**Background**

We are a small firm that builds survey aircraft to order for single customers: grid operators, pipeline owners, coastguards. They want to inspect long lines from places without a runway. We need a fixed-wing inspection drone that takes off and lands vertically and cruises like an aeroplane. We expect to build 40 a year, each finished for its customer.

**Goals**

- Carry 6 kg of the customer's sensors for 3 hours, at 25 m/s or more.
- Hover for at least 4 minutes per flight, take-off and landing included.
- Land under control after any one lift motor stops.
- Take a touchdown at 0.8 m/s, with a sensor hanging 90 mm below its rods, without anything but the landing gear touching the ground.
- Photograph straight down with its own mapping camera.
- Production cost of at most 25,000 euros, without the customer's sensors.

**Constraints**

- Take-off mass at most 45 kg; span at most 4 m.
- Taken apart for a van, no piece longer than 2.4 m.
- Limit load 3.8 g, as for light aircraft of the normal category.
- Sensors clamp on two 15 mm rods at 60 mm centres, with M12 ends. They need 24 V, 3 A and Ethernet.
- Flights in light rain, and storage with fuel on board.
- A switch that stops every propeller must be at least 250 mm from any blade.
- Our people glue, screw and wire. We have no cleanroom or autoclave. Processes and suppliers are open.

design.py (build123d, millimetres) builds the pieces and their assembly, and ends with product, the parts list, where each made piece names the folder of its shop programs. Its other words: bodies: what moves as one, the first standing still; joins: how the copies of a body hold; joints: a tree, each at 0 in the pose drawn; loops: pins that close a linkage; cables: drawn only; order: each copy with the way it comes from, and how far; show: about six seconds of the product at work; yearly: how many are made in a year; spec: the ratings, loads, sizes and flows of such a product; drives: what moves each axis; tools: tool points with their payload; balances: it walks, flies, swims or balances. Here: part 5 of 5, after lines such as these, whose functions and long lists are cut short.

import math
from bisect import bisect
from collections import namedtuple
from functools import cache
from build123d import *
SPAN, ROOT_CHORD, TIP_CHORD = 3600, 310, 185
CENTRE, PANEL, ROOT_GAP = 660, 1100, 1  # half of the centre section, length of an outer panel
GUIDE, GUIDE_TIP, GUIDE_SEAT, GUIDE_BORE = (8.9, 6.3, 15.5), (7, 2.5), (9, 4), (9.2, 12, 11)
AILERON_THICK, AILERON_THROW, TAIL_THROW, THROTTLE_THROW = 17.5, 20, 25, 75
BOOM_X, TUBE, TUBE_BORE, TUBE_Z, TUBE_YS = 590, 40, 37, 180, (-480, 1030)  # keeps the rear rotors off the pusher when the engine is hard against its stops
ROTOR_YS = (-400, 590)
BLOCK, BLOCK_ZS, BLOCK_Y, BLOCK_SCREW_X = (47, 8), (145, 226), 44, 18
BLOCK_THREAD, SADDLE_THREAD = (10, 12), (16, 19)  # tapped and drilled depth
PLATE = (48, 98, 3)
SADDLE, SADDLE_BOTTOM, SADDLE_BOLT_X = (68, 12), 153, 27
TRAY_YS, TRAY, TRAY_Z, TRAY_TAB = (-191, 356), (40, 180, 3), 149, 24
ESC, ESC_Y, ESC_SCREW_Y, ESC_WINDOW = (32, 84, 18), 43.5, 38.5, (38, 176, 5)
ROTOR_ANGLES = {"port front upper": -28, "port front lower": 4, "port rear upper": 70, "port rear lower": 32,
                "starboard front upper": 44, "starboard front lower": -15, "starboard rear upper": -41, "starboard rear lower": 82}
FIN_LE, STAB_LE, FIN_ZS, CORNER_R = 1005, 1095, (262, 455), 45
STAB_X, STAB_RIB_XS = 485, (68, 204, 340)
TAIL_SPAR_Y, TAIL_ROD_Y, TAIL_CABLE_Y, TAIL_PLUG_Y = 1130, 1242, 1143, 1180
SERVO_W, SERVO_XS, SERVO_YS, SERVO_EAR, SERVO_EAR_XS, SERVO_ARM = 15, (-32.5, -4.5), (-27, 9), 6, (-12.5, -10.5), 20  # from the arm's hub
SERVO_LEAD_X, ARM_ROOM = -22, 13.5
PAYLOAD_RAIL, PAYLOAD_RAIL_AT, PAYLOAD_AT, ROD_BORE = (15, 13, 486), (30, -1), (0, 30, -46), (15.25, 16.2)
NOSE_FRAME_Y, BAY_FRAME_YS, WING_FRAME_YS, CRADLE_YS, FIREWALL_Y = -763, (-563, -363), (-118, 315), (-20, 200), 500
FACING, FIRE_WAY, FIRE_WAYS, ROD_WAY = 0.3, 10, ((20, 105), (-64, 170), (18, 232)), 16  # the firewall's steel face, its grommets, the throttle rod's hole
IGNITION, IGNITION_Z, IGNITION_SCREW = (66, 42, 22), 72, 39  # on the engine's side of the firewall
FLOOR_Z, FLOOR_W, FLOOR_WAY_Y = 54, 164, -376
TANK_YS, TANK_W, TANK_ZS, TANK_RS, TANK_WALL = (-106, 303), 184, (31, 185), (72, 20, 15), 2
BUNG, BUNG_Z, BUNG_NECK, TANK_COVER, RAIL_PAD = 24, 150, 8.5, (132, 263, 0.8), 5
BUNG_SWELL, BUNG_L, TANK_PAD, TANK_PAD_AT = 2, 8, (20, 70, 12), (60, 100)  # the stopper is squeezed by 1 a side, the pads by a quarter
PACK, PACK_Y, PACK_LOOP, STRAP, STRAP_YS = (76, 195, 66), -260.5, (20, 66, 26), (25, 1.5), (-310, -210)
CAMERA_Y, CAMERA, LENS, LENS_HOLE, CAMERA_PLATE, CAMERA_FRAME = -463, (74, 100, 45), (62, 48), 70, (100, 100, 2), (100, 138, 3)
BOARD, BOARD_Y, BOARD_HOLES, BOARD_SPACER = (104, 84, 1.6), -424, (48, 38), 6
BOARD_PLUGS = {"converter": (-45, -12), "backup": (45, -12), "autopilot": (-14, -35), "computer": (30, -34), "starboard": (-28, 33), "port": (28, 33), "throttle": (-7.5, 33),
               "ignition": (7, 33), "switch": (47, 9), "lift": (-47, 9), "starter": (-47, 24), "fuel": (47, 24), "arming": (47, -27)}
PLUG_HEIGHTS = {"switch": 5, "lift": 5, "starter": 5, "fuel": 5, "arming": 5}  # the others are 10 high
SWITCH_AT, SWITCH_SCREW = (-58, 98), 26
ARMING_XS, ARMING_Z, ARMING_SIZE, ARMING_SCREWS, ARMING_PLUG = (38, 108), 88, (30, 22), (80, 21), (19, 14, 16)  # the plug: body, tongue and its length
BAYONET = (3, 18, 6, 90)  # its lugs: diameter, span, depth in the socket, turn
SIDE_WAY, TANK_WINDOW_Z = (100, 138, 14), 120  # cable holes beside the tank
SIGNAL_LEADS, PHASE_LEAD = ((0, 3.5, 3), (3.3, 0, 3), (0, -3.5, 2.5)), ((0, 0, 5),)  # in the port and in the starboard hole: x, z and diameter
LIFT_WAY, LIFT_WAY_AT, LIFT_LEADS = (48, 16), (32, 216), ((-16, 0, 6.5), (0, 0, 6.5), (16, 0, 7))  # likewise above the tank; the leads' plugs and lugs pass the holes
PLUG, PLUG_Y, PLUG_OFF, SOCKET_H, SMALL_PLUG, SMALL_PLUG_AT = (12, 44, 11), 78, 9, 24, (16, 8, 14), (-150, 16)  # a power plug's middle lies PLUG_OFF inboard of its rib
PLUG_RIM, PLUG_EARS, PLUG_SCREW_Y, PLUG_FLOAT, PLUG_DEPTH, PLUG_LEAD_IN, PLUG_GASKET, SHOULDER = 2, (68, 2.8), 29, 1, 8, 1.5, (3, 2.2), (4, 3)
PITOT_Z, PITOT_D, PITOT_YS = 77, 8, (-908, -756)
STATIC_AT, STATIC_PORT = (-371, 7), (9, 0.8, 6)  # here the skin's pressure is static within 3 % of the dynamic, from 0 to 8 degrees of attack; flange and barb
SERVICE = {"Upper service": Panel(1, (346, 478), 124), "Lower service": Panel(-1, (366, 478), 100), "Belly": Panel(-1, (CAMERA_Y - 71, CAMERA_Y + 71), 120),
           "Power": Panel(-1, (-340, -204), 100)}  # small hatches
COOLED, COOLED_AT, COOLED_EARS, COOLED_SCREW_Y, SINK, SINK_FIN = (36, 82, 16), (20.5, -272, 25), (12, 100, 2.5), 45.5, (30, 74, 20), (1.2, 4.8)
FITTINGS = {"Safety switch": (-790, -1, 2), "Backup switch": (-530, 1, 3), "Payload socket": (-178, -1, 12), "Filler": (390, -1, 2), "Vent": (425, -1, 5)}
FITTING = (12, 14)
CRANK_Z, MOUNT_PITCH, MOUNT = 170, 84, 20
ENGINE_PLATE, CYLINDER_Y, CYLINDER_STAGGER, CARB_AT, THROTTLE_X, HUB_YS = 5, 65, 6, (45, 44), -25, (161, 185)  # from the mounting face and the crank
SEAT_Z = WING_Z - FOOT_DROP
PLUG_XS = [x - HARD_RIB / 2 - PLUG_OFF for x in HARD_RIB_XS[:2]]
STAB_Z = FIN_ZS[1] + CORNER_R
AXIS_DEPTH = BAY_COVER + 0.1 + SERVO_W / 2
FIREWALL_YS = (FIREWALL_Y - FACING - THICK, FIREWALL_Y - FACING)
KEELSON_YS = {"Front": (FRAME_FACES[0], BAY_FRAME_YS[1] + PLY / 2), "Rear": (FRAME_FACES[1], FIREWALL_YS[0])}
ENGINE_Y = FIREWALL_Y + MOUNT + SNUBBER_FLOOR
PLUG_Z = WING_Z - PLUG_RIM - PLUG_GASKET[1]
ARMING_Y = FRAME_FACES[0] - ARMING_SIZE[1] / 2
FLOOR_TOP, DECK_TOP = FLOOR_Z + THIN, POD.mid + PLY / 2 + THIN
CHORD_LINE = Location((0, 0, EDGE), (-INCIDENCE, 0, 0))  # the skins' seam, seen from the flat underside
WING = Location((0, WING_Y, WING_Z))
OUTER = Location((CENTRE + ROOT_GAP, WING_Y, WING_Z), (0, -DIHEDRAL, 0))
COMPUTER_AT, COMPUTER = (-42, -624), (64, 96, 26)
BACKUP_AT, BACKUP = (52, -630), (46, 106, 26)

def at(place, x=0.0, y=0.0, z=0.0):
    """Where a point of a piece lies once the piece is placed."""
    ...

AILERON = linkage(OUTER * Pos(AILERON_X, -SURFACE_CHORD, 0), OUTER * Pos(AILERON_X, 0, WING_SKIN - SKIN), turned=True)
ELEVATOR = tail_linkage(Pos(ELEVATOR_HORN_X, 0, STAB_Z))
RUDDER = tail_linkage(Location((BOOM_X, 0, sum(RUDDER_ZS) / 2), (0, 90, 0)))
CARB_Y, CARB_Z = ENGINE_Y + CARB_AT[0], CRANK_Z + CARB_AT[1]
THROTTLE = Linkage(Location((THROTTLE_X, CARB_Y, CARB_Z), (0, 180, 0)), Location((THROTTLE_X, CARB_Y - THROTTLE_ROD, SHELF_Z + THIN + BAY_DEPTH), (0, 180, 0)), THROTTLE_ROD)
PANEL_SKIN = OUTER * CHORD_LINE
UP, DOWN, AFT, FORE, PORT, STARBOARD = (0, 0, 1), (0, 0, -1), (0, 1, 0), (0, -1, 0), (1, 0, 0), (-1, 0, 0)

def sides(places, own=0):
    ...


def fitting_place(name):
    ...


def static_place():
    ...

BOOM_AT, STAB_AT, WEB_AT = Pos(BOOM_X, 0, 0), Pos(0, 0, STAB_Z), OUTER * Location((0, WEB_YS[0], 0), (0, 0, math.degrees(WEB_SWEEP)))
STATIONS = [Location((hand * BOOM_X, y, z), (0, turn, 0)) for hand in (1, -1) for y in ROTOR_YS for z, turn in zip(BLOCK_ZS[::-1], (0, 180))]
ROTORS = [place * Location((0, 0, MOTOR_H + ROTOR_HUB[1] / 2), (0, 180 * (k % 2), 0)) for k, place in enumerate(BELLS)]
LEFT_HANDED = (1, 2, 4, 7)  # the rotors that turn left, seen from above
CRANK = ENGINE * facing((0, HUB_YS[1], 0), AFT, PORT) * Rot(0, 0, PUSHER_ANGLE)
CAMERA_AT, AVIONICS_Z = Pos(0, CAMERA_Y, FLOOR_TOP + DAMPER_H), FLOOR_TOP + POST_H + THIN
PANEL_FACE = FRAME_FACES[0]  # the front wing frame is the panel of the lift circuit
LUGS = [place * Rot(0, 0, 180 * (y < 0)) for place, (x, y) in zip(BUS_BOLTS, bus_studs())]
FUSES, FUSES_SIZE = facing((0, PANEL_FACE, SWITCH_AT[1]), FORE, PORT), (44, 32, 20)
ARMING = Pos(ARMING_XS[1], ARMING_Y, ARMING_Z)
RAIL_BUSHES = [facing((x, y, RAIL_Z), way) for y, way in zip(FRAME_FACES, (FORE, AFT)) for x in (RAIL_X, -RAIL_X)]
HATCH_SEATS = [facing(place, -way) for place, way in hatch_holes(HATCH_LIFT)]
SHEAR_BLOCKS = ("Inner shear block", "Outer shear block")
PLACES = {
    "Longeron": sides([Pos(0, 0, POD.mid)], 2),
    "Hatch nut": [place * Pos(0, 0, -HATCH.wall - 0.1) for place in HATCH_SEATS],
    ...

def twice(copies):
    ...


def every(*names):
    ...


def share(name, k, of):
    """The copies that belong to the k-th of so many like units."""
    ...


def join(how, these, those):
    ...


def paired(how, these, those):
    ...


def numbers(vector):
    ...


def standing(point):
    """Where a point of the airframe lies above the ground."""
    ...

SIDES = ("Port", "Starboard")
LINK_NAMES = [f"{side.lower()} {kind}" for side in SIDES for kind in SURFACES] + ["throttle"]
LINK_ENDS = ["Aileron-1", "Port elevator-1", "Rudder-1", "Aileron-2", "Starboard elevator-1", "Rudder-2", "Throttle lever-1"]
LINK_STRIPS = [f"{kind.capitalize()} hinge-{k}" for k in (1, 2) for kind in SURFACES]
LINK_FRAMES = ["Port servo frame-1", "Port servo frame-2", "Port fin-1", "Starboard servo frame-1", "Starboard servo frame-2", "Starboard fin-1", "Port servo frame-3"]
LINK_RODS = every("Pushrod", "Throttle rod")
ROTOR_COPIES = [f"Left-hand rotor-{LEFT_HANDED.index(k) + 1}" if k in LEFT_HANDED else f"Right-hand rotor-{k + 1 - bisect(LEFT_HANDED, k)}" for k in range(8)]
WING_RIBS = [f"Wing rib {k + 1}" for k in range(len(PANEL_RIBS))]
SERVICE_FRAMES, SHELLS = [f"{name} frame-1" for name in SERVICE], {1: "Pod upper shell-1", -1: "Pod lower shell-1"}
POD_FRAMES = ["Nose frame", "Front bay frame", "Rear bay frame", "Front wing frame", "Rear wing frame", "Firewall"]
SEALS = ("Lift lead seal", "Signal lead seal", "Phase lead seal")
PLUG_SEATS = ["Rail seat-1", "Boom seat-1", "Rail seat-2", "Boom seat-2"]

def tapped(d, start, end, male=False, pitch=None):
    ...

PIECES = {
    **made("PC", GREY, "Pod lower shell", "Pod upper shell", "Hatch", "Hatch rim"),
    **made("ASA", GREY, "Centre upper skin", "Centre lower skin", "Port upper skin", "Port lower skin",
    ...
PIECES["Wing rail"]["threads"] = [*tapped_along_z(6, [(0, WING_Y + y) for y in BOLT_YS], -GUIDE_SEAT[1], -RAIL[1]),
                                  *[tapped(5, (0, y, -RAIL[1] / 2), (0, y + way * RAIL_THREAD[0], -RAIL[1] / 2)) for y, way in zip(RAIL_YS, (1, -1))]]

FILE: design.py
PIECES["Saddle"]["threads"] = [tapped(6, (x, 0, SEAT_Z - sunk), (x, 0, SEAT_Z - SADDLE_THREAD[0])) for x, sunk in ((SADDLE_BOLT_X, 0), (-SADDLE_BOLT_X, GUIDE_SEAT[1]))]


# ---------------------------------------------------------------- Bodies, joints, drives

def hinge(name, on, place, axis, **more):
    return {"name": name, "type": "hinge", "on": on, "moves": name, "at": standing(place.position), "axis": numbers(axis.direction), **more}


# Eight rotors lift 40 kg at 3850 rpm and 1.9 N m each, and 1.6 times that at 4900 rpm. The pusher gives 50 N at 30 m/s, against 36 N of drag.
# A surface at full throw and 35 m/s asks 0.7 N m at most. Dry, the centre of gravity lies near y = 100, the neutral point at 160.
# With fuel and 6 kg of payload it stays between 85 and 110, so front and rear rotors share the weight within 3 %. Fuel, camera and payload together may weigh 10.7 kg.
BODIES = {"airframe": ["Pod lower shell-1"], "pusher": every("Crankshaft", "Pusher", "Pusher washer", "Pusher screw")}
JOINTS = [hinge("pusher", "airframe", CRANK, CRANK.z_axis)]
DRIVES = [{"joint": "pusher", "by": ["Engine-1", "Crankshaft-1"], "rated": 4.7, "peak": 5.5, "speed": 8000 * 6}]
LOOPS = []
for k, name in enumerate(ROTOR_ANGLES):
    BODIES[name] = [f"Motor bell-{k + 1}", ROTOR_COPIES[k], f"Rotor washer-{k + 1}", *share("Rotor screw", k, 8)]
    JOINTS.append(hinge(name, "airframe", ROTORS[k], ROTORS[k].z_axis))
    DRIVES.append({"joint": name, "by": [f"Motor base-{k + 1}", f"Motor bell-{k + 1}"], "rated": 2, "peak": 3.1, "speed": 4900 * 6})
for k, name in enumerate(LINK_NAMES):
    inner, outer = zip(*[share(part, k, 7) for part in ("Link ball", "Ball screw", "Ball nut")])
    arm, (near, far) = PLACES["Servo arm"][k], PLACES["Link eye"][2 * k:2 * k + 2]
    pivot = [*PLACES["Horn"], THROTTLE.hinge][k]
    throw = THROTTLE_THROW / 2 if name == "throttle" else AILERON_THROW if "aileron" in name else TAIL_THROW
    BODIES[name] = [LINK_ENDS[k], *outer, *every("Horn")[k:k + 1]]
    BODIES[f"{name} arm"] = [f"Servo arm-{k + 1}", *inner]
    BODIES[f"{name} rod"] = [LINK_RODS[k], *share("Link eye", k, 7)]
    JOINTS += [hinge(name, "airframe", pivot, pivot.x_axis, range=[-throw, throw], **({"flexes": LINK_STRIPS[k]} if name != "throttle" else {})),
               hinge(f"{name} arm", "airframe", arm, arm.x_axis), hinge(f"{name} rod", f"{name} arm", near, near.z_axis)]
    LOOPS.append({"between": [f"{name} rod", name], "at": standing(far.position), "axis": numbers(far.z_axis.direction)})
    DRIVES.append({"joint": name, "by": [f"Servo-{k + 1}", f"Servo arm-{k + 1}"], "rated": 1, "peak": 2, "speed": 400})

# ---------------------------------------------------------------- Joins
# Glue is epoxy; under the boxed units it is foam tape, under the rod seal RTV silicone adhesive, and under the heads of the fittings a fuel-proof sealant.
# Dowels, pins and servo plugs are bonded while mated.
# The straps close by hook and loop (tie); the inserts are heat-set, the stopper is swelled by its screw and the arming plug, locked by its bayonet, is gripped by its contacts (press)

JOINS = [
    *join("glue", every("Longeron", "Pod lower shell", "Pod upper shell"), every(*POD_FRAMES)),
    *join("glue", every("Pod lower shell"), every("Pod upper shell", "Longeron", "Front cradle", "Rear cradle")),
    *join("glue", every("Pod upper shell"), every("Rim tape", "Longeron")),
    *join("glue", every("Hatch rim"), every("Rim tape", "Hatch nut", "Hatch gasket")),
    *paired("glue", SERVICE_FRAMES, [SHELLS[panel.side] for panel in SERVICE.values()]),
    *paired("press", every("Service insert", "Socket insert", "Plug insert"), twice([*SERVICE_FRAMES, *every("Socket frame"), *PLUG_SEATS])),
    *join("press", every("Unit insert"), every("Power hatch")),
    *paired("glue", every(*FITTINGS), [SHELLS[side] for y, side, step in FITTINGS.values()]),
    *join("glue", every("Static port", "Front keelson", "Rear keelson"), every("Pod lower shell")),
    *join("glue", every("Frame nut"), every("Front wing frame")),
    *join("press", every(*SEALS), every("Front wing frame")),
    *join("glue", every("Front keelson"), every("Front wing frame", "Rear bay frame", "Floor")),
    *join("glue", every("Rear keelson"), every("Rear wing frame", "Firewall")),
    *paired("glue", every("Front gear foot", "Rear gear foot"), every("Front keelson", "Rear keelson")),
    *paired("glue", every("Front gear foot", "Rear gear foot", "Rail bush"), 2 * twice(every("Front wing frame", "Rear wing frame"))),
    *join("press", every("Arming plug"), every("Arming socket")),
    *join("glue", every("Front wing frame"), every("Bus holder", "Fuse block")),
    *paired("glue", every("Rail seat", "Boom seat", "Plug gasket"), every("Wing rail", "Boom tube", "Power plug")),
    *join("glue", every("Tank cover"), every("Rail pad", "Wing rail")),
    *paired("glue", every("Tank pad"), 2 * every("Front wing frame", "Rear wing frame")),
    *join("press", every("Tank stopper"), every("Tank")),
    *join("glue", every("Floor"), every("Front bay frame", "Rear bay frame", "Front wing frame", "Pack stop", "Height radar")),
    *join("glue", every("Nose deck"), every("Longeron", "RTK receiver", "Airspeed sensor")),
    *join("glue", every("Avionics deck"), every("Autopilot", "Radio")),
    *join("glue", every("Shelf"), [*every("Rear wing frame", "Firewall"), LINK_FRAMES[-1]]),
    *join("glue", every("Firewall"), every("Cowl nut", "Firewall facing")),
    *join("glue", every("Firewall facing"), every("Rod seal")),
    *join("press", every("Grommet"), every("Firewall")),
    *join("glue", every("Pitot tube"), every("Nose frame", "Pod lower shell")),
    *join("tie", every("Pack strap"), every("Lift pack", "Floor")),
    *join("tie", every("Backup strap"), every("Backup pack", "Nose deck")),
    *join("tie", every("Computer strap"), every("Mission computer", "Nose deck")),
    *join("glue", every("Centre spar", "Rear tube", "Centre upper skin", "Centre lower skin"), every("Hard rib", "Centre rib", "End rib")),
    *join("glue", every("Centre upper skin"), every("Centre lower skin", "Pod fairing", "Boom fairing")),
    *join("glue", every("Pod fairing"), every("Fairing tail")),
    *paired("glue", every("Centre upper core", "Centre lower core"), every("Centre upper skin", "Centre lower skin")),
    *join("glue", every("Centre upper core", "Centre lower core"), every("Centre spar")),
    *join("glue", every("Socket frame"), every("Centre lower skin")),
    *join("glue", every("Centre upper skin", "Centre lower skin"), every("Centre nose tape", "Centre edge strip")),
    *join("glue", every("Stabiliser upper skin"), every("Stabiliser lower skin")),
    *join("glue", every("Stabiliser tube", "Stabiliser upper skin", "Stabiliser lower skin"), every("Stabiliser rib", "Stabiliser end rib")),
    *join("glue", every("Stabiliser spar", "Stabiliser nose tape"), every("Stabiliser upper skin", "Stabiliser lower skin")),
    *join("glue", every("Stabiliser tube"), every("Stabiliser pin")),
    *paired("glue", every("Stabiliser dowel"), every("Stabiliser end rib")),
    *paired("glue", every("Horn"), LINK_ENDS),
    *paired("glue", LINK_STRIPS, LINK_ENDS),
]
for k, side in enumerate(SIDES):
    own = lambda *names: [copy for name in names for copy in share(name, k, 2)]
    skins, cores, fin, formers = every(f"{side} lower skin", f"{side} upper skin"), every(f"{side} lower core", f"{side} upper core"), f"{side} fin-1", own("Tray former")
    fixed = [skins[0], "Stabiliser lower skin-1", fin]
    JOINS += [
        *join("glue", skins, [*own(*WING_RIBS[:3], "Aileron spar", "Panel edge strip"), f"{side} nose tape-1", f"{side} tip-1"]), [*skins, "glue"],
        *paired("glue", cores, skins), *join("glue", cores, own(*WING_RIBS[1:])),
        *paired("glue", own("Socket frame"), own("Hard rib")),
        *paired("press", own("Well plug"), twice(["Pod fairing-1", *twice(own("Boom fairing"))])),
        *join("glue", own("Spar web"), own(*WING_RIBS, *SHEAR_BLOCKS, "Spar cap")), *paired("glue", own("Spar cap"), skins),
        *join("glue", own("Joiner"), own(*WING_RIBS[:3], *SHEAR_BLOCKS, "Nut block", "Joiner nose")),
        *join("glue", own("Wing dowel"), own("Wing rib 1")),
        *paired("glue", own("Guide sleeve"), 2 * own("Wing rail") + own("Saddle")),
        *paired("glue", own("Tube pin"), own("Motor block", "Saddle", "Tail cone")),
        *paired("glue", own("Servo socket"), [*own("End rib"), fin]),
        *paired("glue", own("Servo plug"), own("Wing rib 1", "Stabiliser end rib")),
        *join("glue", own("Boom tube"), own("Nose former", "Tail former", "Tray former", "Motor block", "Saddle", "Tail cone")),
        *join("glue", own("Boom upper shell", "Boom lower shell"), own("Nose former", "Tail former", "Tray former", "Tail cone", "Boom tape")),
        [*own("Boom upper shell", "Boom lower shell"), "glue"],
        *paired("glue", formers, twice(own("Tray"))),
        *join("glue", own("Fin tube", "Fin rod"), [*own("Tail cone"), fin]), [*own("Tail cone"), fin, "glue"],
        *paired("glue", LINK_FRAMES[3 * k:3 * k + 2], fixed),
        *paired("glue", LINK_STRIPS[3 * k:], fixed),
    ]


# ---------------------------------------------------------------- Order of assembly

def put(copies, way=None, travel=60, **more):
    return {"put": copies, **({"from": numbers(way), "travel": travel} if way else {}), **more}


def along(copies, travel=45):
    """Each copy comes in along its own z; those that face the same way go in together."""
    ways = {}
    for copy in copies:
        name, number = copy.rsplit("-", 1)
        ways.setdefault(tuple(numbers(PLACES[name][int(number) - 1].z_axis.direction)), []).append(copy)
    return [put(group, way, travel) for way, group in ways.items()]


def group(name, steps, way=None, travel=60, **more):
    """Built aside, then put in."""
    return [{"group": name, "steps": steps}, put([f"@{name}"], way, travel, **more)]


def threaded(copies, way, travel):
    """One after the other over the end of a spar or tube."""
    return [put([copy], way, travel) for copy in copies]


def linkage_steps(k):
    """Servo, cover, surface on its strip, horn, pushrod."""
    out = PLACES["Cover screw"][4 * k].z_axis.direction
    side, (near, far), balls = PLACES["Link eye"][2 * k].z_axis.direction, share("Link eye", k, 7), share("Link ball", k, 7)
    forward = PLACES["Link eye"][2 * k].y_axis.direction
    steps = [put([f"Servo-{k + 1}", f"Servo arm-{k + 1}"], out, 50), put([f"Servo cover-{k + 1}"], out), *along(share("Cover screw", k, 7))]
    if k < 6:
        inward = PLACES["Horn"][k].z_axis.direction
        steps += [put([LINK_ENDS[k]], AFT, 100), put([LINK_STRIPS[k]], -inward), put([f"Horn-{k + 1}"], -inward)]
    pushrod = [put([LINK_RODS[k]]), put([near, balls[0]], -forward, 30), put([far, balls[1]], forward, 30)]
    nuts = put(share("Ball nut", k, 7), path=[numbers(side * -5.5), numbers(out * 40)])
    return steps, [*group(f"{LINK_NAMES[k]} pushrod", pushrod, side, 20), *along(share("Ball screw", k, 7), 15), nuts]


def shell_steps(side):
    """The upper (1) or lower (-1) shell of the pod with the frames of its small hatches and its fittings."""
    frames = [k for k, panel in enumerate(SERVICE.values()) if panel.side == side]
    fittings = [(name, nut) for (name, where), nut in zip(FITTINGS.items(), every("Panel nut")) if where[1] == side]
    ports = [put([port], -place.z_axis.direction, 20) for port, place in zip(every("Static port"), PLACES["Static port"]) if side < 0]
    return [put([SHELLS[side]]), put([SERVICE_FRAMES[k] for k in frames], (0, 0, -side), 160),
            *along([insert for k in frames for insert in share("Service insert", k, len(SERVICE))]),
            *[step for name, nut in fittings for step in (*along(every(name)), *along([nut], 30))], *ports]


def hatch_screws(*names):
    return along([screw for name in names for screw in share("Service screw", list(SERVICE).index(name), len(SERVICE))])


def plug_steps(k):
    """A power plug with its gasket, on its seat."""
    return [put(share("Plug insert", k, 4), UP, 20), put([f"Power plug-{k + 1}"], UP), put([f"Plug gasket-{k + 1}"], UP), put(share("Plug screw", k, 4), UP, 20)]


def pod_steps():
    throttle, dampers = linkage_steps(6), every("Damper plate", "Damper rubber")
    firewall = [put(["Firewall-1"]), *along(every("Cowl nut")), put(["Firewall facing-1"], AFT), *along(every("Grommet")), put(every("Mount plate", "Mount rubber"), AFT),
                *along(every("Mount washer")), *along(every("Mount screw"))]
    shelf = [put(["Shelf-1"]), put([LINK_FRAMES[6]], UP), *throttle[0]]
    floor = [put(["Floor-1"]), put(every("Pack stop", "Post", "Height radar"), UP), put(dampers, UP), *along(every("Damper washer")),
             *along(every("Floor screw") + share("Post screw", 0, 2)), put(["Camera frame-1"], UP, 80), *along(every("Damper screw"))]
    nose = [put(["Nose deck-1"]), put(every("Mission computer", "Backup pack", "RTK receiver", "Airspeed sensor"), UP),
            put(every("Backup strap", "Computer strap"), in_place="wound")]
    bus = [put(["Bus holder-1"]), put(every("Bus nut"), FORE), put(every("Bus bar"), FORE), *along(every("Bar screw"))]
    rim = [put(["Hatch rim-1"]), *[put([nut], -place.z_axis.direction, 20) for nut, place in zip(every("Hatch nut"), HATCH_SEATS)]]
    rails = [put(["Tank cover-1"]), put(every("Rail pad"), DOWN), put(every("Wing rail"), UP),
             put([*every("Rail seat"), *share("Guide sleeve", 0, 4), *share("Guide sleeve", 2, 4)], UP), *plug_steps(0), *plug_steps(2)]
    power = [put(["Power hatch-1"]), *along(every("Unit insert")), put(every("Converter", "Starter controller"), UP), *along(every("Unit screw"))]
    return [
        put(every("Nose frame", "Front bay frame", "Front wing frame", "Rear wing frame")), *along(every("Frame nut")),
        *[put(every(f"{name} {part}"), way, 30) for name, way in zip(KEELSON_YS, (FORE, AFT)) for part in ("keelson", "gear foot")], put(["Rear bay frame-1"], FORE, 30),
        *group("shelf", shelf, AFT, 40), *group("firewall", firewall, AFT, 40),
        put(["Longeron-1"], PORT), put(["Longeron-2"], STARBOARD), put(every("Front cradle", "Rear cradle"), DOWN, 120), *group("lower shell", shell_steps(-1), DOWN, 130),
        put(["Pitot tube-1"], FORE, 180), put(every("Gear mount"), DOWN), *along(every("Gear bolt")),
        put(every("Payload rail"), AFT, 500), *along(every("Rail cap"), 20), *group("floor", floor, UP, 260), *along(every("Rail bush", *SEALS), 25),
        put(every("Lift switch", "Arming socket", "Fuse block"), path=[[0, -25, 0], [-10, 0, 0], [0, 0, 200]]), *group("bus bars", bus, FORE), *along(every("Lug", "Small lug")),
        *along(every("Bus bolt", "Frame bolt")), put(["Bus cover-1"], FORE), *along(every("Bus cover screw")),
        put(every("Tank pad"), UP, 220), *group("nose deck", nose, UP, 160),
        throttle[1][0], put(["@throttle pushrod"], AFT, 130), put(["Rod seal-1"], UP, 30), put(every("Port duct", "Starboard duct", "Ignition", "Snubber"), AFT),
        *along(every("Duct screw", "Ignition screw"), 150), put(every("Engine", "Crankshaft", "Throttle lever"), AFT, 220), *along(every("Engine screw"), 200), *throttle[1][2:],
        *group("upper shell", [*shell_steps(1), put(["Rim tape-1"], DOWN, 160), *group("hatch rim", rim, DOWN, 160), put(["Hatch gasket-1"], UP, 80)], UP, 200),
        put(["Tank-1"], UP, 260), put(["Tank stopper-1"], AFT, 40), *group("wing rails", rails, UP, 90),
        *[put([screw], path=[numbers(bush.z_axis.direction * 60), [0, 0, 20], [-bush.position.X / 2, 0, 0], [0, 0, 100]]) for screw, bush in zip(every("Rail screw"), RAIL_BUSHES)],
        put(["Upper service hatch-1"], UP), put(["Lower service hatch-1"], DOWN), *group("power hatch", power, DOWN), *hatch_screws("Upper service", "Lower service", "Power"),
        put(["Cowl-1"], AFT, 260), *along(every("Cowl screw"), 220),
        put(every("Skid"), DOWN), *along(every("Skid screw")), *along(every("Glide")),
    ]


def centre_wing_steps():
    normal, steps = (WING * CHORD_LINE).z_axis.direction, [put(["Centre spar-1"])]
    for k, way in enumerate((PORT, STARBOARD)):
        hard = share("Hard rib", k, 2)
        steps += threaded([hard[0], *share("Centre rib", k, 2), *hard[1:], f"End rib-{k + 1}"], way, CENTRE) + [put(share("Servo socket", k, 2)[:1], way)]
    return [*steps, put(["Rear tube-1"], PORT, 2 * CENTRE + 20), put(["Centre lower core-1"], DOWN), put(["Centre lower skin-1"], -normal), put(every("Socket frame"), UP),
            *along(every("Socket insert")), put(every("Centre nose tape", "Centre edge strip"), normal), put(["Centre upper core-1"], UP), put(["Centre upper skin-1"], normal),
            put(["Pod fairing-1"], PORT, CENTRE + 150), put(["Fairing tail-1"], AFT), put(["Boom fairing-1"], PORT, 200), put(["Boom fairing-2"], STARBOARD, 200),
            put(every("Socket cover"), DOWN), put(every("Power socket"), DOWN), *along(every("Socket screw"))]


def outer_wing_steps(k):
    side, own = SIDES[k], lambda *names: [copy for name in names for copy in share(name, k, 2)]
    out, normal, up = (PORT, STARBOARD)[k], sides([PANEL_SKIN])[k].z_axis.direction, sides([OUTER])[k].z_axis.direction
    inward, (servo, pushrod) = -Vector(out), linkage_steps(3 * k)
    spar = [put(own("Joiner")), put(own("Nut block"), inward), put(own("Joiner nose"), inward), *threaded(own(*WING_RIBS[:3]), out, 320), put(own(*SHEAR_BLOCKS), up),
            put(own("Wing dowel"), inward), *along(own("Servo plug")[:1])]
    lower, upper = own("Spar cap")
    return [put([f"{side} lower skin-1"]), put([f"{side} lower core-1"], up), put([lower, *own("Panel edge strip")], up), put([f"{side} nose tape-1"], normal),
            *group(f"{side} joiner", spar, up), put([*own(*WING_RIBS[3:]), LINK_FRAMES[3 * k], f"{side} tip-1"], up), put(own("Spar web", "Aileron spar"), up), put([upper], up),
            put([f"{side} upper core-1"], up), put([f"{side} upper skin-1"], normal), *servo, *pushrod]


def boom_steps(k):
    side, own = SIDES[k], lambda *names: [copy for name in names for copy in share(name, k, 2)]
    formers, trays, blocks, inward, (servo, pushrod) = own("Tray former"), own("Tray"), own("Motor block"), (STARBOARD, PORT)[k], linkage_steps(3 * k + 2)
    steps = [put(own("Boom tube")), *threaded([own("Saddle")[0], formers[1], trays[0], formers[0], blocks[1], blocks[0], *own("Nose former")], FORE, 520),
             *threaded([own("Saddle")[1], formers[2], trays[1], formers[3], *blocks[2:], *own("Tail former", "Tail cone")], AFT, 950),
             put(own("Tube pin"), DOWN), put(own("Guide sleeve")[2:], UP), put(own("Boom seat"), inward),
             put(own("Controller"), DOWN), *along(own("Controller screw")),
             *group(f"{side} boom shell", [put(own("Boom lower shell")), put(own("Boom tape"), UP)], DOWN, 110), put(own("Boom upper shell"), UP, 100), *plug_steps(2 * k + 1),
             put(own("Fin tube", "Fin rod"), UP, 120), put([f"{side} fin-1"], UP, 220), put(own("Servo socket")[1:], inward), *servo, *pushrod]
    for n in range(4 * k, 4 * k + 4):
        way = STATIONS[n].z_axis.direction
        motor = [put([f"Motor plate-{n + 1}"]), put([f"Motor {part}-{n + 1}" for part in ("base", "windings", "bell")], way), *along(share("Motor screw", n, 8))]
        steps += group(f"motor {n + 1}", motor, way, 70) + along(share("Plate screw", n, 8), 60)
    return steps


def stabiliser_steps():
    steps = [put(["Stabiliser tube-1"])]
    for k, way in enumerate((PORT, STARBOARD)):
        steps += threaded([*share("Stabiliser rib", k, 2), f"Stabiliser end rib-{k + 1}"], way, STAB_X)
        steps += [put([f"Stabiliser pin-{k + 1}", f"Stabiliser dowel-{k + 1}", share("Servo plug", k, 2)[1]], way, 80)]
    steps += [put(["Stabiliser lower skin-1"], DOWN), put(["Stabiliser spar-1", "Stabiliser nose tape-1", LINK_FRAMES[1], LINK_FRAMES[4]], UP), put(["Stabiliser upper skin-1"], UP)]
    return steps + [step for k in (1, 4) for part in linkage_steps(k) for step in part]


def loading_steps():
    """Avionics and lift packs through the hatch, the camera through the belly."""
    camera = [put(["Camera plate-1"]), put(["Camera-1"], UP, 80), *along(share("Camera screw", 0, 2))]
    avionics = [put(["Avionics deck-1"]), put(every("Autopilot", "Radio", "Board spacer"), UP), put(["Power board-1"], UP), *along(every("Board screw")), *along(every("Board nut"))]
    return [*group("avionics", avionics, UP, 160), *along(share("Post screw", 1, 2), 140),
            *group("camera", camera, DOWN, 130), *along(share("Camera screw", 1, 2), 80), put(["Belly hatch-1"], DOWN), *hatch_screws("Belly"),
            put(every("Lift pack"), UP, 200), put(every("Pack strap"), in_place="wound"), put(["Hatch-1"], UP, 100), *along(every("Hatch screw"))]


TAIL_STEPS = [*group("stabiliser", stabiliser_steps()), *group("port boom", boom_steps(0), PORT, 120), *group("starboard boom", boom_steps(1), STARBOARD, 120),
              *along(every("Stabiliser screw"))]
ORDER = [*pod_steps(), *loading_steps(), *group("centre wing", centre_wing_steps(), UP, 100), *group("booms and tail", TAIL_STEPS, DOWN, 330), *along(every("Wing bolt"), 60),
         put(every("Well plug"), UP, 30), *group("port wing", outer_wing_steps(0), PORT, 240), *group("starboard wing", outer_wing_steps(1), STARBOARD, 240), *along(every("Lock bolt")),
         put(["Pusher-1"], AFT), put(["Pusher washer-1"], AFT), *along(every("Pusher screw"), 60),
         put(ROTOR_COPIES[::2], UP), put(ROTOR_COPIES[1::2], DOWN), *along(every("Rotor washer")), *along(every("Rotor screw")),
         put(["Arming plug-1"], PORT, turn={"at": standing(ARMING.position), "axis": PORT, "angle": BAYONET[3]})]

# ---------------------------------------------------------------- Cables and hoses
# 52 V (58.8 full), floating: two 7S packs in series; plus goes through the arming plug and its 250 A fuse, minus through the lift switch, each in 6 AWG to its bus bar.
#   145 A in the hover, 310 A for seconds. 8 AWG pairs lead through the blind-mate plugs to each boom, 12 AWG pairs to the eight 60 A controllers, each with a 70 A fuse,
#   so that one fault costs one rotor; three phases in a sleeve to each motor. The fuse block feeds converter and starter controller, 10 A each, by two-core leads.
#   Both return on the packs' side of the lift switch: they run once the arming plug is in, so the engine is started while the rotors are dead.
# 8 V, 30 A: the converter and the 2S backup pack meet through ideal diodes on the power board. That pack has a key switch of its own, so that autopilot and servos
#   outlive the arming plug; the converter charges it. Each of the seven servos (2.9 A at stall), the computer with the camera, and the ignition has a fuse and latched 5 A contacts of its own.
#   The tank's level probe is fed through a resistor that limits a short in its lead.
# 24 V, 3 A, fused: from the converter to the payload socket ahead of the rails, which also has the computer's Ethernet.
# 5 V, 2 x 3 A: two step-down regulators, each fed from both sources ahead of the 8 V rail; either carries the whole 1.5 A of the autopilot, which feeds radio, receiver, airspeed sensor
#   and height radar and gives all control pulses. It reads the packs' voltage, current and temperature from the lift switch, engine speed from the ignition, charge from the
#   starter controller, the tank's level probe and the 8 V rail.
# Stop: lift switch and ignition are off unless the autopilot holds their signals high. Both signals pass the safety switch in the nose, 300 clear of the rotors, and the arming socket's
#   two auxiliary poles: pulling the plug parts the packs, opens the lift switch and stops the engine with its alternator. The ignition's signal also closes the return
#   of the starter controller's control lead, so the pusher can't be cranked while the ignition is cut.
# Petrol: the clunk feeds the carburettor; the vent rises to the tank's top and leaves low in the pod's side, beside the self-closing filler. Ignition and spark leads lie behind the firewall,
#   all else that switches, but for the throttle servo, lies ahead of the sealed front wing frame, and the bays between are aired and drained.
# Air data: total pressure from the pitot tube; static pressure from a port in each side of the belly, joined by a tee so that a side-slip cancels.
# Cables lie in braided sleeves, tied at each frame, and hoses are clipped on their barbs; these and the leads' own plugs are left out

RED, LEAD, HOSE = "#b3201a plastic", "black rubber", "#d8c04a plastic"


def cable(d, finish, *points):
    """Straight from point to point, with a bend of a little over three diameters' radius at each."""
    points = [Vector(p) for p in points]
    ways = [(b - a).normalized() for a, b in zip(points, points[1:])]
    route = [(points[0], ways[0])]
    for point, before, after in zip(points[1:], ways, ways[1:]):
        reach = 3.2 * d * math.tan(math.radians(before.get_angle(after)) / 2)
        route += [(point - before * reach, before), (point + after * reach, after)]
    return {"d": d, "finish": finish, "through": [["airframe", standing(p), numbers(way)] for p, way in (*route, (points[-1], ways[-1]))]}


def both(d, finish, *points, frame=Location()):
    """A cable on the port side and its mirror image."""
    points = [at(frame, *p) for p in points]
    return [cable(d, finish, *[(hand * p.X, p.Y, p.Z) for p in points]) for hand in (1, -1)]


def from_lug(k, reach, barrel=8):
    return at(LUGS[k], 0, 16, barrel / 2), at(LUGS[k], 0, 16 + reach, barrel / 2)


def from_fitting(name, reach):
    return [at(fitting_place(name), z=-FITTING[1] - 8 - further) for further in (0, reach)]


def from_board(name, rise):
    x, y = BOARD_PLUGS[name]
    top = AVIONICS_Z + BOARD_SPACER + BOARD[2] + PLUG_HEIGHTS.get(name, 10)
    return (x, BOARD_Y + y, top), (x, BOARD_Y + y, top + rise)


def through_firewall(k):
    x, z = FIRE_WAYS[k]
    return (x, FIREWALL_YS[0] - 12, z), (x, FIREWALL_Y + 8, z)


def boom_cables():
    """Drawn about the boom's middle: supply and signal to each controller, its phases to the motor, two servo leads to the tail."""
    cables, foot, side = [], PLUG_Z - PLUG[2], ESC[0] / 2
    for k, (tray, rotor) in enumerate(zip(TRAY_YS, ROTOR_YS)):
        way = (-1, 1)[k]
        for n, esc in enumerate((tray - way * ESC_Y, tray + way * ESC_Y)):
            for m, (d, finish, x, z) in enumerate(((4, RED, -39, 169.5), (4, LEAD, -37, 165), (2.5, LEAD, -34.5, 160.5))):
                x, start, end = x + 4.5 * n, PLUG_Y + way * (15 - 5 * m), esc + way * (28 - 8 * m)
                cables += both(d, finish, (PLUG_XS[1] - BOOM_X - 1.5 + 5 * n, start, foot), (x, start, z), (x, end - way * 52, z), (-28, end - way * 18, 142), (-side, end, 139), frame=BOOM_AT)
            x, z, base = (32, 162, BLOCK_ZS[0] - PLATE[2]) if n else (36, 170, BLOCK_ZS[1] + PLATE[2])
            last = [(x, rotor - way * 40, z), (31, rotor - way * 16, base)] if n else [(x, rotor - way * 88, z), (33, rotor - way * 30, 205), (31, rotor - way * 14, base)]
            cables += both(5.5, LEAD, (side, esc - way * 28, 139), (28, esc - way * 10, 142), (x, esc + way * 26, z), *last, frame=BOOM_AT)
    rudder = at(Pos(-BOOM_X, 0, 0) * RUDDER.bay, SERVO_LEAD_X, SERVO_YS[0], AXIS_DEPTH)
    tails = ([(-2, TAIL_CABLE_Y, rudder.Z), rudder],
             [(2, TAIL_CABLE_Y, FIN_ZS[1] + 10), (-12, TAIL_PLUG_Y - 14, STAB_Z - 13), (-36, TAIL_PLUG_Y, STAB_Z), (STAB_X + 0.2 + SMALL_PLUG[2] - BOOM_X, TAIL_PLUG_Y, STAB_Z)])
    for n, tail in enumerate(tails):
        x, z, lane = -41.5 + 2.5 * n, 165.5 - 5 * n, 2 * (2 * n - 1)
        cables += both(3, LEAD, (PLUG_XS[1] - BOOM_X - 3 + 4 * n, PLUG_Y, foot), (x, PLUG_Y, z), (x, 660, z), (-27 + lane, 745, 214), (-27 + lane, 790, 214), (lane, 935, 224), (lane, 1060, 224),
                       (4 * lane, 1120, 214), (4 * lane, 1134, 214), (lane, TAIL_CABLE_Y, 236), *tail, frame=BOOM_AT)
    return cables

def wing_cables():
    """The leads between two power sockets snake, which gives the slack to draw either out of the wing."""
    inner, outer, z = PLUG_XS[0] + PLUG[0] / 2, PLUG_XS[1] - PLUG[0] / 2, SMALL_PLUG_AT[1]
    aileron, elevator = at(OUTER.inverse() * AILERON.bay, SERVO_LEAD_X, SERVO_YS[0], AXIS_DEPTH), at(ELEVATOR.bay, SERVO_LEAD_X, SERVO_YS[0], AXIS_DEPTH)
    snake = ((inner, 0), (130, 0), (200, 34), (240, 34), (305, -12), (370, 34), (410, 34), (480, 0), (outer, 0))
    return [*[c for d, finish, y in ((6.5, LEAD, -173), (6.5, RED, -162), (6, LEAD, -151)) for c in both(d, finish, *[(x, y + aside, z - 2) for x, aside in snake], frame=WING)],
            *both(3, LEAD, (outer + PLUG[0], *SMALL_PLUG_AT), (CENTRE - SMALL_PLUG[2], *SMALL_PLUG_AT), frame=WING),
            *both(3, LEAD, (SMALL_PLUG[2], *SMALL_PLUG_AT), (60, *SMALL_PLUG_AT), (500, -106, 12), (565, -106, 12), (598, -86, aileron.Z), (aileron.X, -86, aileron.Z), aileron, frame=OUTER),
            *both(3, LEAD, (STAB_X - SMALL_PLUG[2], TAIL_PLUG_Y, STAB_Z), (STAB_X - 28, TAIL_PLUG_Y, STAB_Z), (425, 1142, elevator.Z), (elevator.X, 1142, elevator.Z), elevator)]


def lift_cables():
    """Packs, plug, switch and bars; then through the seals and over the tank's cover to the two plugs under the wing."""
    packs, ends, switch = FLOOR_TOP + PACK[2], PACK_Y + PACK[1] / 2, PANEL_FACE - 24
    plug, over, way_z = PLUG_XS[0] - PLUG[0] / 2, PLUG_Z - (PLUG[2] + PLUG_RIM) / 2, LIFT_WAY_AT[1]
    inner, middle, outer = (LIFT_WAY_AT[0] + x for x, z, d in LIFT_LEADS)
    cables = [
        cable(8, RED, (70, -185, packs), (70, -185, packs + 28), (70, ARMING_Y, packs + 28), (70, ARMING_Y, ARMING_Z + ARMING_SIZE[0] / 2)),
        cable(8, LEAD, (28, -185, packs), (28, -185, packs + 28), (-28, -185, packs + 28), (-28, -185, packs)),
        cable(8, LEAD, (-70, -185, packs), (-70, -185, packs + 28), (-70, ARMING_Y, packs + 28), (-70, ARMING_Y, SWITCH_AT[1] + 22)),
        cable(8, RED, *from_lug(2, 32)), cable(8, LEAD, *from_lug(6, 15)), cable(4, RED, *from_lug(3, 21, 5)),
        cable(4, LEAD, (SWITCH_AT[0] + SWITCH_SCREW - 6, -135, 88), (-FUSES_SIZE[0] / 2, -135, 88)),
        cable(2, LEAD, (10, ends, 112), (10, ends + 8, 112), (-44, ends + 8, 112), (-44, switch, 112)), cable(2, LEAD, (-56, ends, 104), (-56, switch, 104)),
    ]
    for hand, finish, name, crossing in ((1, RED, "port", over + 6.4), (-1, LEAD, "starboard", over - 1)):
        side, lug = lambda *points: [(hand * x, y, z) for x, y, z in points], 2 - 2 * hand
        sealed = lambda x: side((x, -147, way_z), (x, -104, way_z))
        cables += [cable(6.5, finish, *from_lug(lug, 6), *sealed(middle), *side((24, -64, over), (24, PLUG_Y - 15, over), (plug, PLUG_Y, over))),
                   cable(6.5, finish, from_lug(lug + 1, 0)[0], *sealed(inner), *side((14, -68, crossing), (14, -44, crossing), (-15, 0, crossing), (-15, 40, over), (-15, PLUG_Y - 8, over),
                                                                                  (-plug, PLUG_Y + 16, over))),
                   cable(7, LEAD, *from_board(name, 30), *side((88, -380, 180), (88, -160, 198)), *sealed(outer), *side((38, -60, over), (32, -20, over), (32, PLUG_Y - 23, over), (plug, PLUG_Y - 16, over)))]
    return cables


def belly_cables():
    """Under the floor: to converter and starter controller, which drop out with their hatch, to the payload socket, and from the static ports."""
    front, back, z = COOLED_AT[1] - COOLED[1] / 2, COOLED_AT[1] + COOLED[1] / 2, COOLED_AT[2] + 11
    fuses, socket, (way_x, way_z) = (PANEL_FACE - 10, SWITCH_AT[1] - FUSES_SIZE[1] / 2), from_fitting("Payload socket", 0)[0], SIDE_WAY[:2]
    port, tee = static_place(), (0, -600, 52)
    return [
        cable(5, LEAD, (13, *fuses), (13, fuses[0], z), (29, -190, z), (29, back, z)), cable(5, LEAD, (-13, *fuses), (-13, fuses[0], z), (-13, back, z)),
        cable(5, LEAD, (-29, back, z - 2), (-29, -139, z - 2), (-29, -139, 67), (-way_x, -139, 67), (-way_x, -139, way_z), (-way_x, 400, way_z), (-64, 460, CRANK_Z), *through_firewall(1),
              (-64, ENGINE_Y + 15, CRANK_Z), (-36, ENGINE_Y + 15, CRANK_Z)),
        cable(6, LEAD, (12, front, z + 1), (12, -320, z + 1), (-10, -346, 39), (-10, FLOOR_WAY_Y + 1, 39), (-10, FLOOR_WAY_Y + 1, 182), *from_board("converter", 28)[::-1]),
        cable(2.5, LEAD, (26, front, z), (26, FLOOR_WAY_Y, z), (26, FLOOR_WAY_Y, 100), (74, FLOOR_WAY_Y, 108), (76, -400, 120), (88, -470, 128), (97, -545, 135), (97, -590, 135), (75, -590, 135)),
        cable(2.5, LEAD, (-21, front, z), (-21, FLOOR_WAY_Y, z), (-21, FLOOR_WAY_Y, 100), (-47, FLOOR_WAY_Y + 1, 125), (-47, FLOOR_WAY_Y + 1, 154.6), *from_board("starter", 10)[::-1]),
        cable(3, LEAD, (8, back, z), (8, -215, z), (2, -198, 48), (2, socket.Y, 48), (2, socket.Y, socket.Z)),
        cable(3, LEAD, (-64, COMPUTER_AT[1] + COMPUTER[1] / 2, 124), (-64, -556, 124), (-70, -530, 100), (-70, FLOOR_WAY_Y, 76), (-28, FLOOR_WAY_Y, 76), (-28, FLOOR_WAY_Y, 43),
              (-28, -345, 43), (-24, -325, 48), (-2, -215, 48), (-2, socket.Y, 48), (-2, socket.Y, socket.Z)),
        *both(3, HOSE, at(port, z=-STATIC_PORT[2]), at(port, z=-STATIC_PORT[2] - 11), (72, -400, 47), (72, -535, 47), (34, -552, 41), (28, -575, 42), tee),
        *[cable(3, HOSE, *start, (x, -705, 94), (x, -705, 141), (3 * x - 8, -735, 141), (3 * x - 8, -735, DECK_TOP + 10))
          for x, start in ((0, ((0, PITOT_YS[1], PITOT_Z), (0, -730, PITOT_Z))), (3.6, (tee, (3.6, -680, 70))))],
    ]


def engine_cables():
    """Beside the tank to throttle, ignition and level probe; the spark leads; the petrol hoses."""
    throttle, bung, box = at(THROTTLE.bay, SERVO_LEAD_X, SERVO_YS[0], AXIS_DEPTH), TANK_YS[1] + BUNG_NECK, FIREWALL_Y + IGNITION[2]
    aft = [[(97 + x, -384, 138 + z), (97 + x, -200, 138 + z), *[(SIDE_WAY[0] + x, y, SIDE_WAY[1] + z) for y in (-140, 330)]] for x, z, d in SIGNAL_LEADS]
    return [
        cable(3, LEAD, *from_board("throttle", 20), (10, -404, 170), (70, -406, 166), (96, -404, 150), *aft[0], (82, 348, 213), (throttle.X, 400, throttle.Z), throttle),
        cable(3, LEAD, *from_board("ignition", 12), (16, -408, 162), (64, -410, 158), (99, -410, 141), *aft[1], (98, 450, 136), (FIRE_WAYS[0][0], 464, FIRE_WAYS[0][1]), *through_firewall(0)[:1],
              (FIRE_WAYS[0][0], box - 9, FIRE_WAYS[0][1]), (FIRE_WAYS[0][0], box - 9, IGNITION_Z + IGNITION[1] / 2)),
        cable(2.5, LEAD, *from_board("fuel", 10), (80, -398, 148), *aft[2], (60, 345, 176), (11, 345, BUNG_Z + 7), (11, bung + 3, BUNG_Z + 7)),
        *[cable(5, LEAD, (way * IGNITION[0] / 2, box - 6, 85), (way * 62, box + 12, 85), (way * 62, box + 14, 142), (way * 107, box + 22, CRANK_Z),
                (way * 107, ENGINE_Y + CYLINDER_Y + way * CYLINDER_STAGGER - 9, CRANK_Z)) for way in (1, -1)],
        cable(2.5, LEAD, (0, box, 88), (0, ENGINE_Y + 15, 88), (0, ENGINE_Y + 15, CRANK_Z - 36)),
        cable(6, HOSE, (0, bung + 14, BUNG_Z + 7), (0, 348, BUNG_Z + 7), (10, 380, 233), (18, 430, 232), *through_firewall(2), (12, CARB_Y - 16, 222)),
        cable(6, HOSE, (6, bung + 14, BUNG_Z - 3.5), (6, 356, BUNG_Z - 3.5), *from_fitting("Filler", 24)[::-1]),
        cable(6, HOSE, (-6, bung + 14, BUNG_Z - 3.5), (-6, 385, BUNG_Z - 3.5), *from_fitting("Vent", 30)[::-1]),
        cable(6, HOSE, (0, bung - BUNG_L, BUNG_Z + 7), (0, 262, BUNG_Z + 7), (8, 170, TANK_ZS[0] + 8), (8, 110, TANK_ZS[0] + 8)),
        cable(4, HOSE, (-6, bung - BUNG_L, BUNG_Z - 3.5), (-6, 275, BUNG_Z - 3.5), (-14, 240, TANK_ZS[1] - 6), (-14, 220, TANK_ZS[1] - 6)),
    ]


def avionics_cables():
    backup, computer, switch = BACKUP_AT[1] + BACKUP[1] / 2, COMPUTER_AT[1] + COMPUTER[1] / 2, PANEL_FACE - 24
    return [
        cable(3, LEAD, *from_fitting("Safety switch", 12), (46, -745, 88), (72, -575, 95), (76, -500, 120), (74, -425, 160), *from_board("switch", 16)[::-1]),
        cable(3, LEAD, (93, ARMING_Y - ARMING_SIZE[1] / 2, 96), (93, -220, 96), (92.5, -300, 138), (92.5, -372, 138), (90, -392, 130), (86, -425, 134), (80, -451, 170), *from_board("arming", 25)[::-1]),
        cable(2.5, LEAD, *from_fitting("Backup switch", 10), (70, -556, 124), (70, backup, 124)),
        cable(6, LEAD, (60, backup, 137), (60, -558, 137), (54, -490, 180), *from_board("backup", 32)[::-1]),
        cable(6, LEAD, *from_board("autopilot", 24), (-14, -502, 174), (-14, -502, AVIONICS_Z + 20)),
        cable(3, LEAD, *from_board("computer", 36), (-24, -560, 184), (-24, -600, 160), (-24, -600, DECK_TOP + COMPUTER[2])),
        cable(2.5, LEAD, (-4, -520, AVIONICS_Z + 20), (-4, -520, 162), (23, -520, 162), (23, -520, AVIONICS_Z + 14)),
        cable(2.5, LEAD, (-34, -539, 140), (-34, computer, 136)),
        cable(2.5, LEAD, (-4, -539, 138), (-4, -690, 124), (-20, -704, 124)),
        cable(2.5, LEAD, (0, -539, 143), (14, -580, 132), (4, -670, 120), (-6, -704, 120), (-6, -722, 120)),
        cable(2.5, LEAD, (-14, -539, 137), (-14, -555, 137), (-14, -555, FLOOR_TOP + 14)),
        cable(3, LEAD, (-50, computer, 124), (-26, -552, 120), (-20, -530, 104), (-20, CAMERA_Y - CAMERA[1] / 2, 104)),
        cable(3, LEAD, *from_board("lift", 14), (-86, -412, 148), (-94, -384, 135), (-94, -300, 135), (-94, -200, 92), (-94, -157, 90), (-70, -157, 90), (-70, switch, 90)),
    ]


CABLES = [*lift_cables(), *belly_cables(), *engine_cables(), *avionics_cables(), *wing_cables(), *boom_cables()]



def rotors(turns):
    return {name: 360 * turns * (1 if k in LEFT_HANDED else -1) for k, name in enumerate(ROTOR_ANGLES)}


def controls(way):
    return {name: way * (AILERON_THROW if "aileron" in name else TAIL_THROW) * (-1 if name in ("starboard aileron", "starboard rudder") else 1) for name in LINK_NAMES[:-1]}


product = {
    "name": "Twin-boom hybrid VTOL inspection drone",
    "yearly": 40,
    "balances": True,
    "pieces": PIECES,
    "bodies": BODIES,
    "joins": JOINS,
    "joints": JOINTS,
    "loops": LOOPS,
    "drives": DRIVES,
    "tools": [{"on": "Payload rail-1", "at": standing(PAYLOAD_AT), "payload_kg": 6}],
    "cables": CABLES,
    "order": ORDER,
    "show": [{"move": controls(1), "seconds": 0.6}, {"move": controls(-1), "seconds": 0.9}, {"move": {**controls(0), **rotors(1)}, "seconds": 1},
             {"move": {**rotors(5), "throttle": THROTTLE_THROW / 2, "pusher": -720}, "seconds": 2, "steady": True},
             {"move": {**rotors(6), **controls(0.5), "pusher": -2160}, "seconds": 1.5, "steady": True}],
    "spec": {"grams": 28500, "volts": 52, "size": [SPAN, None, None]},
}
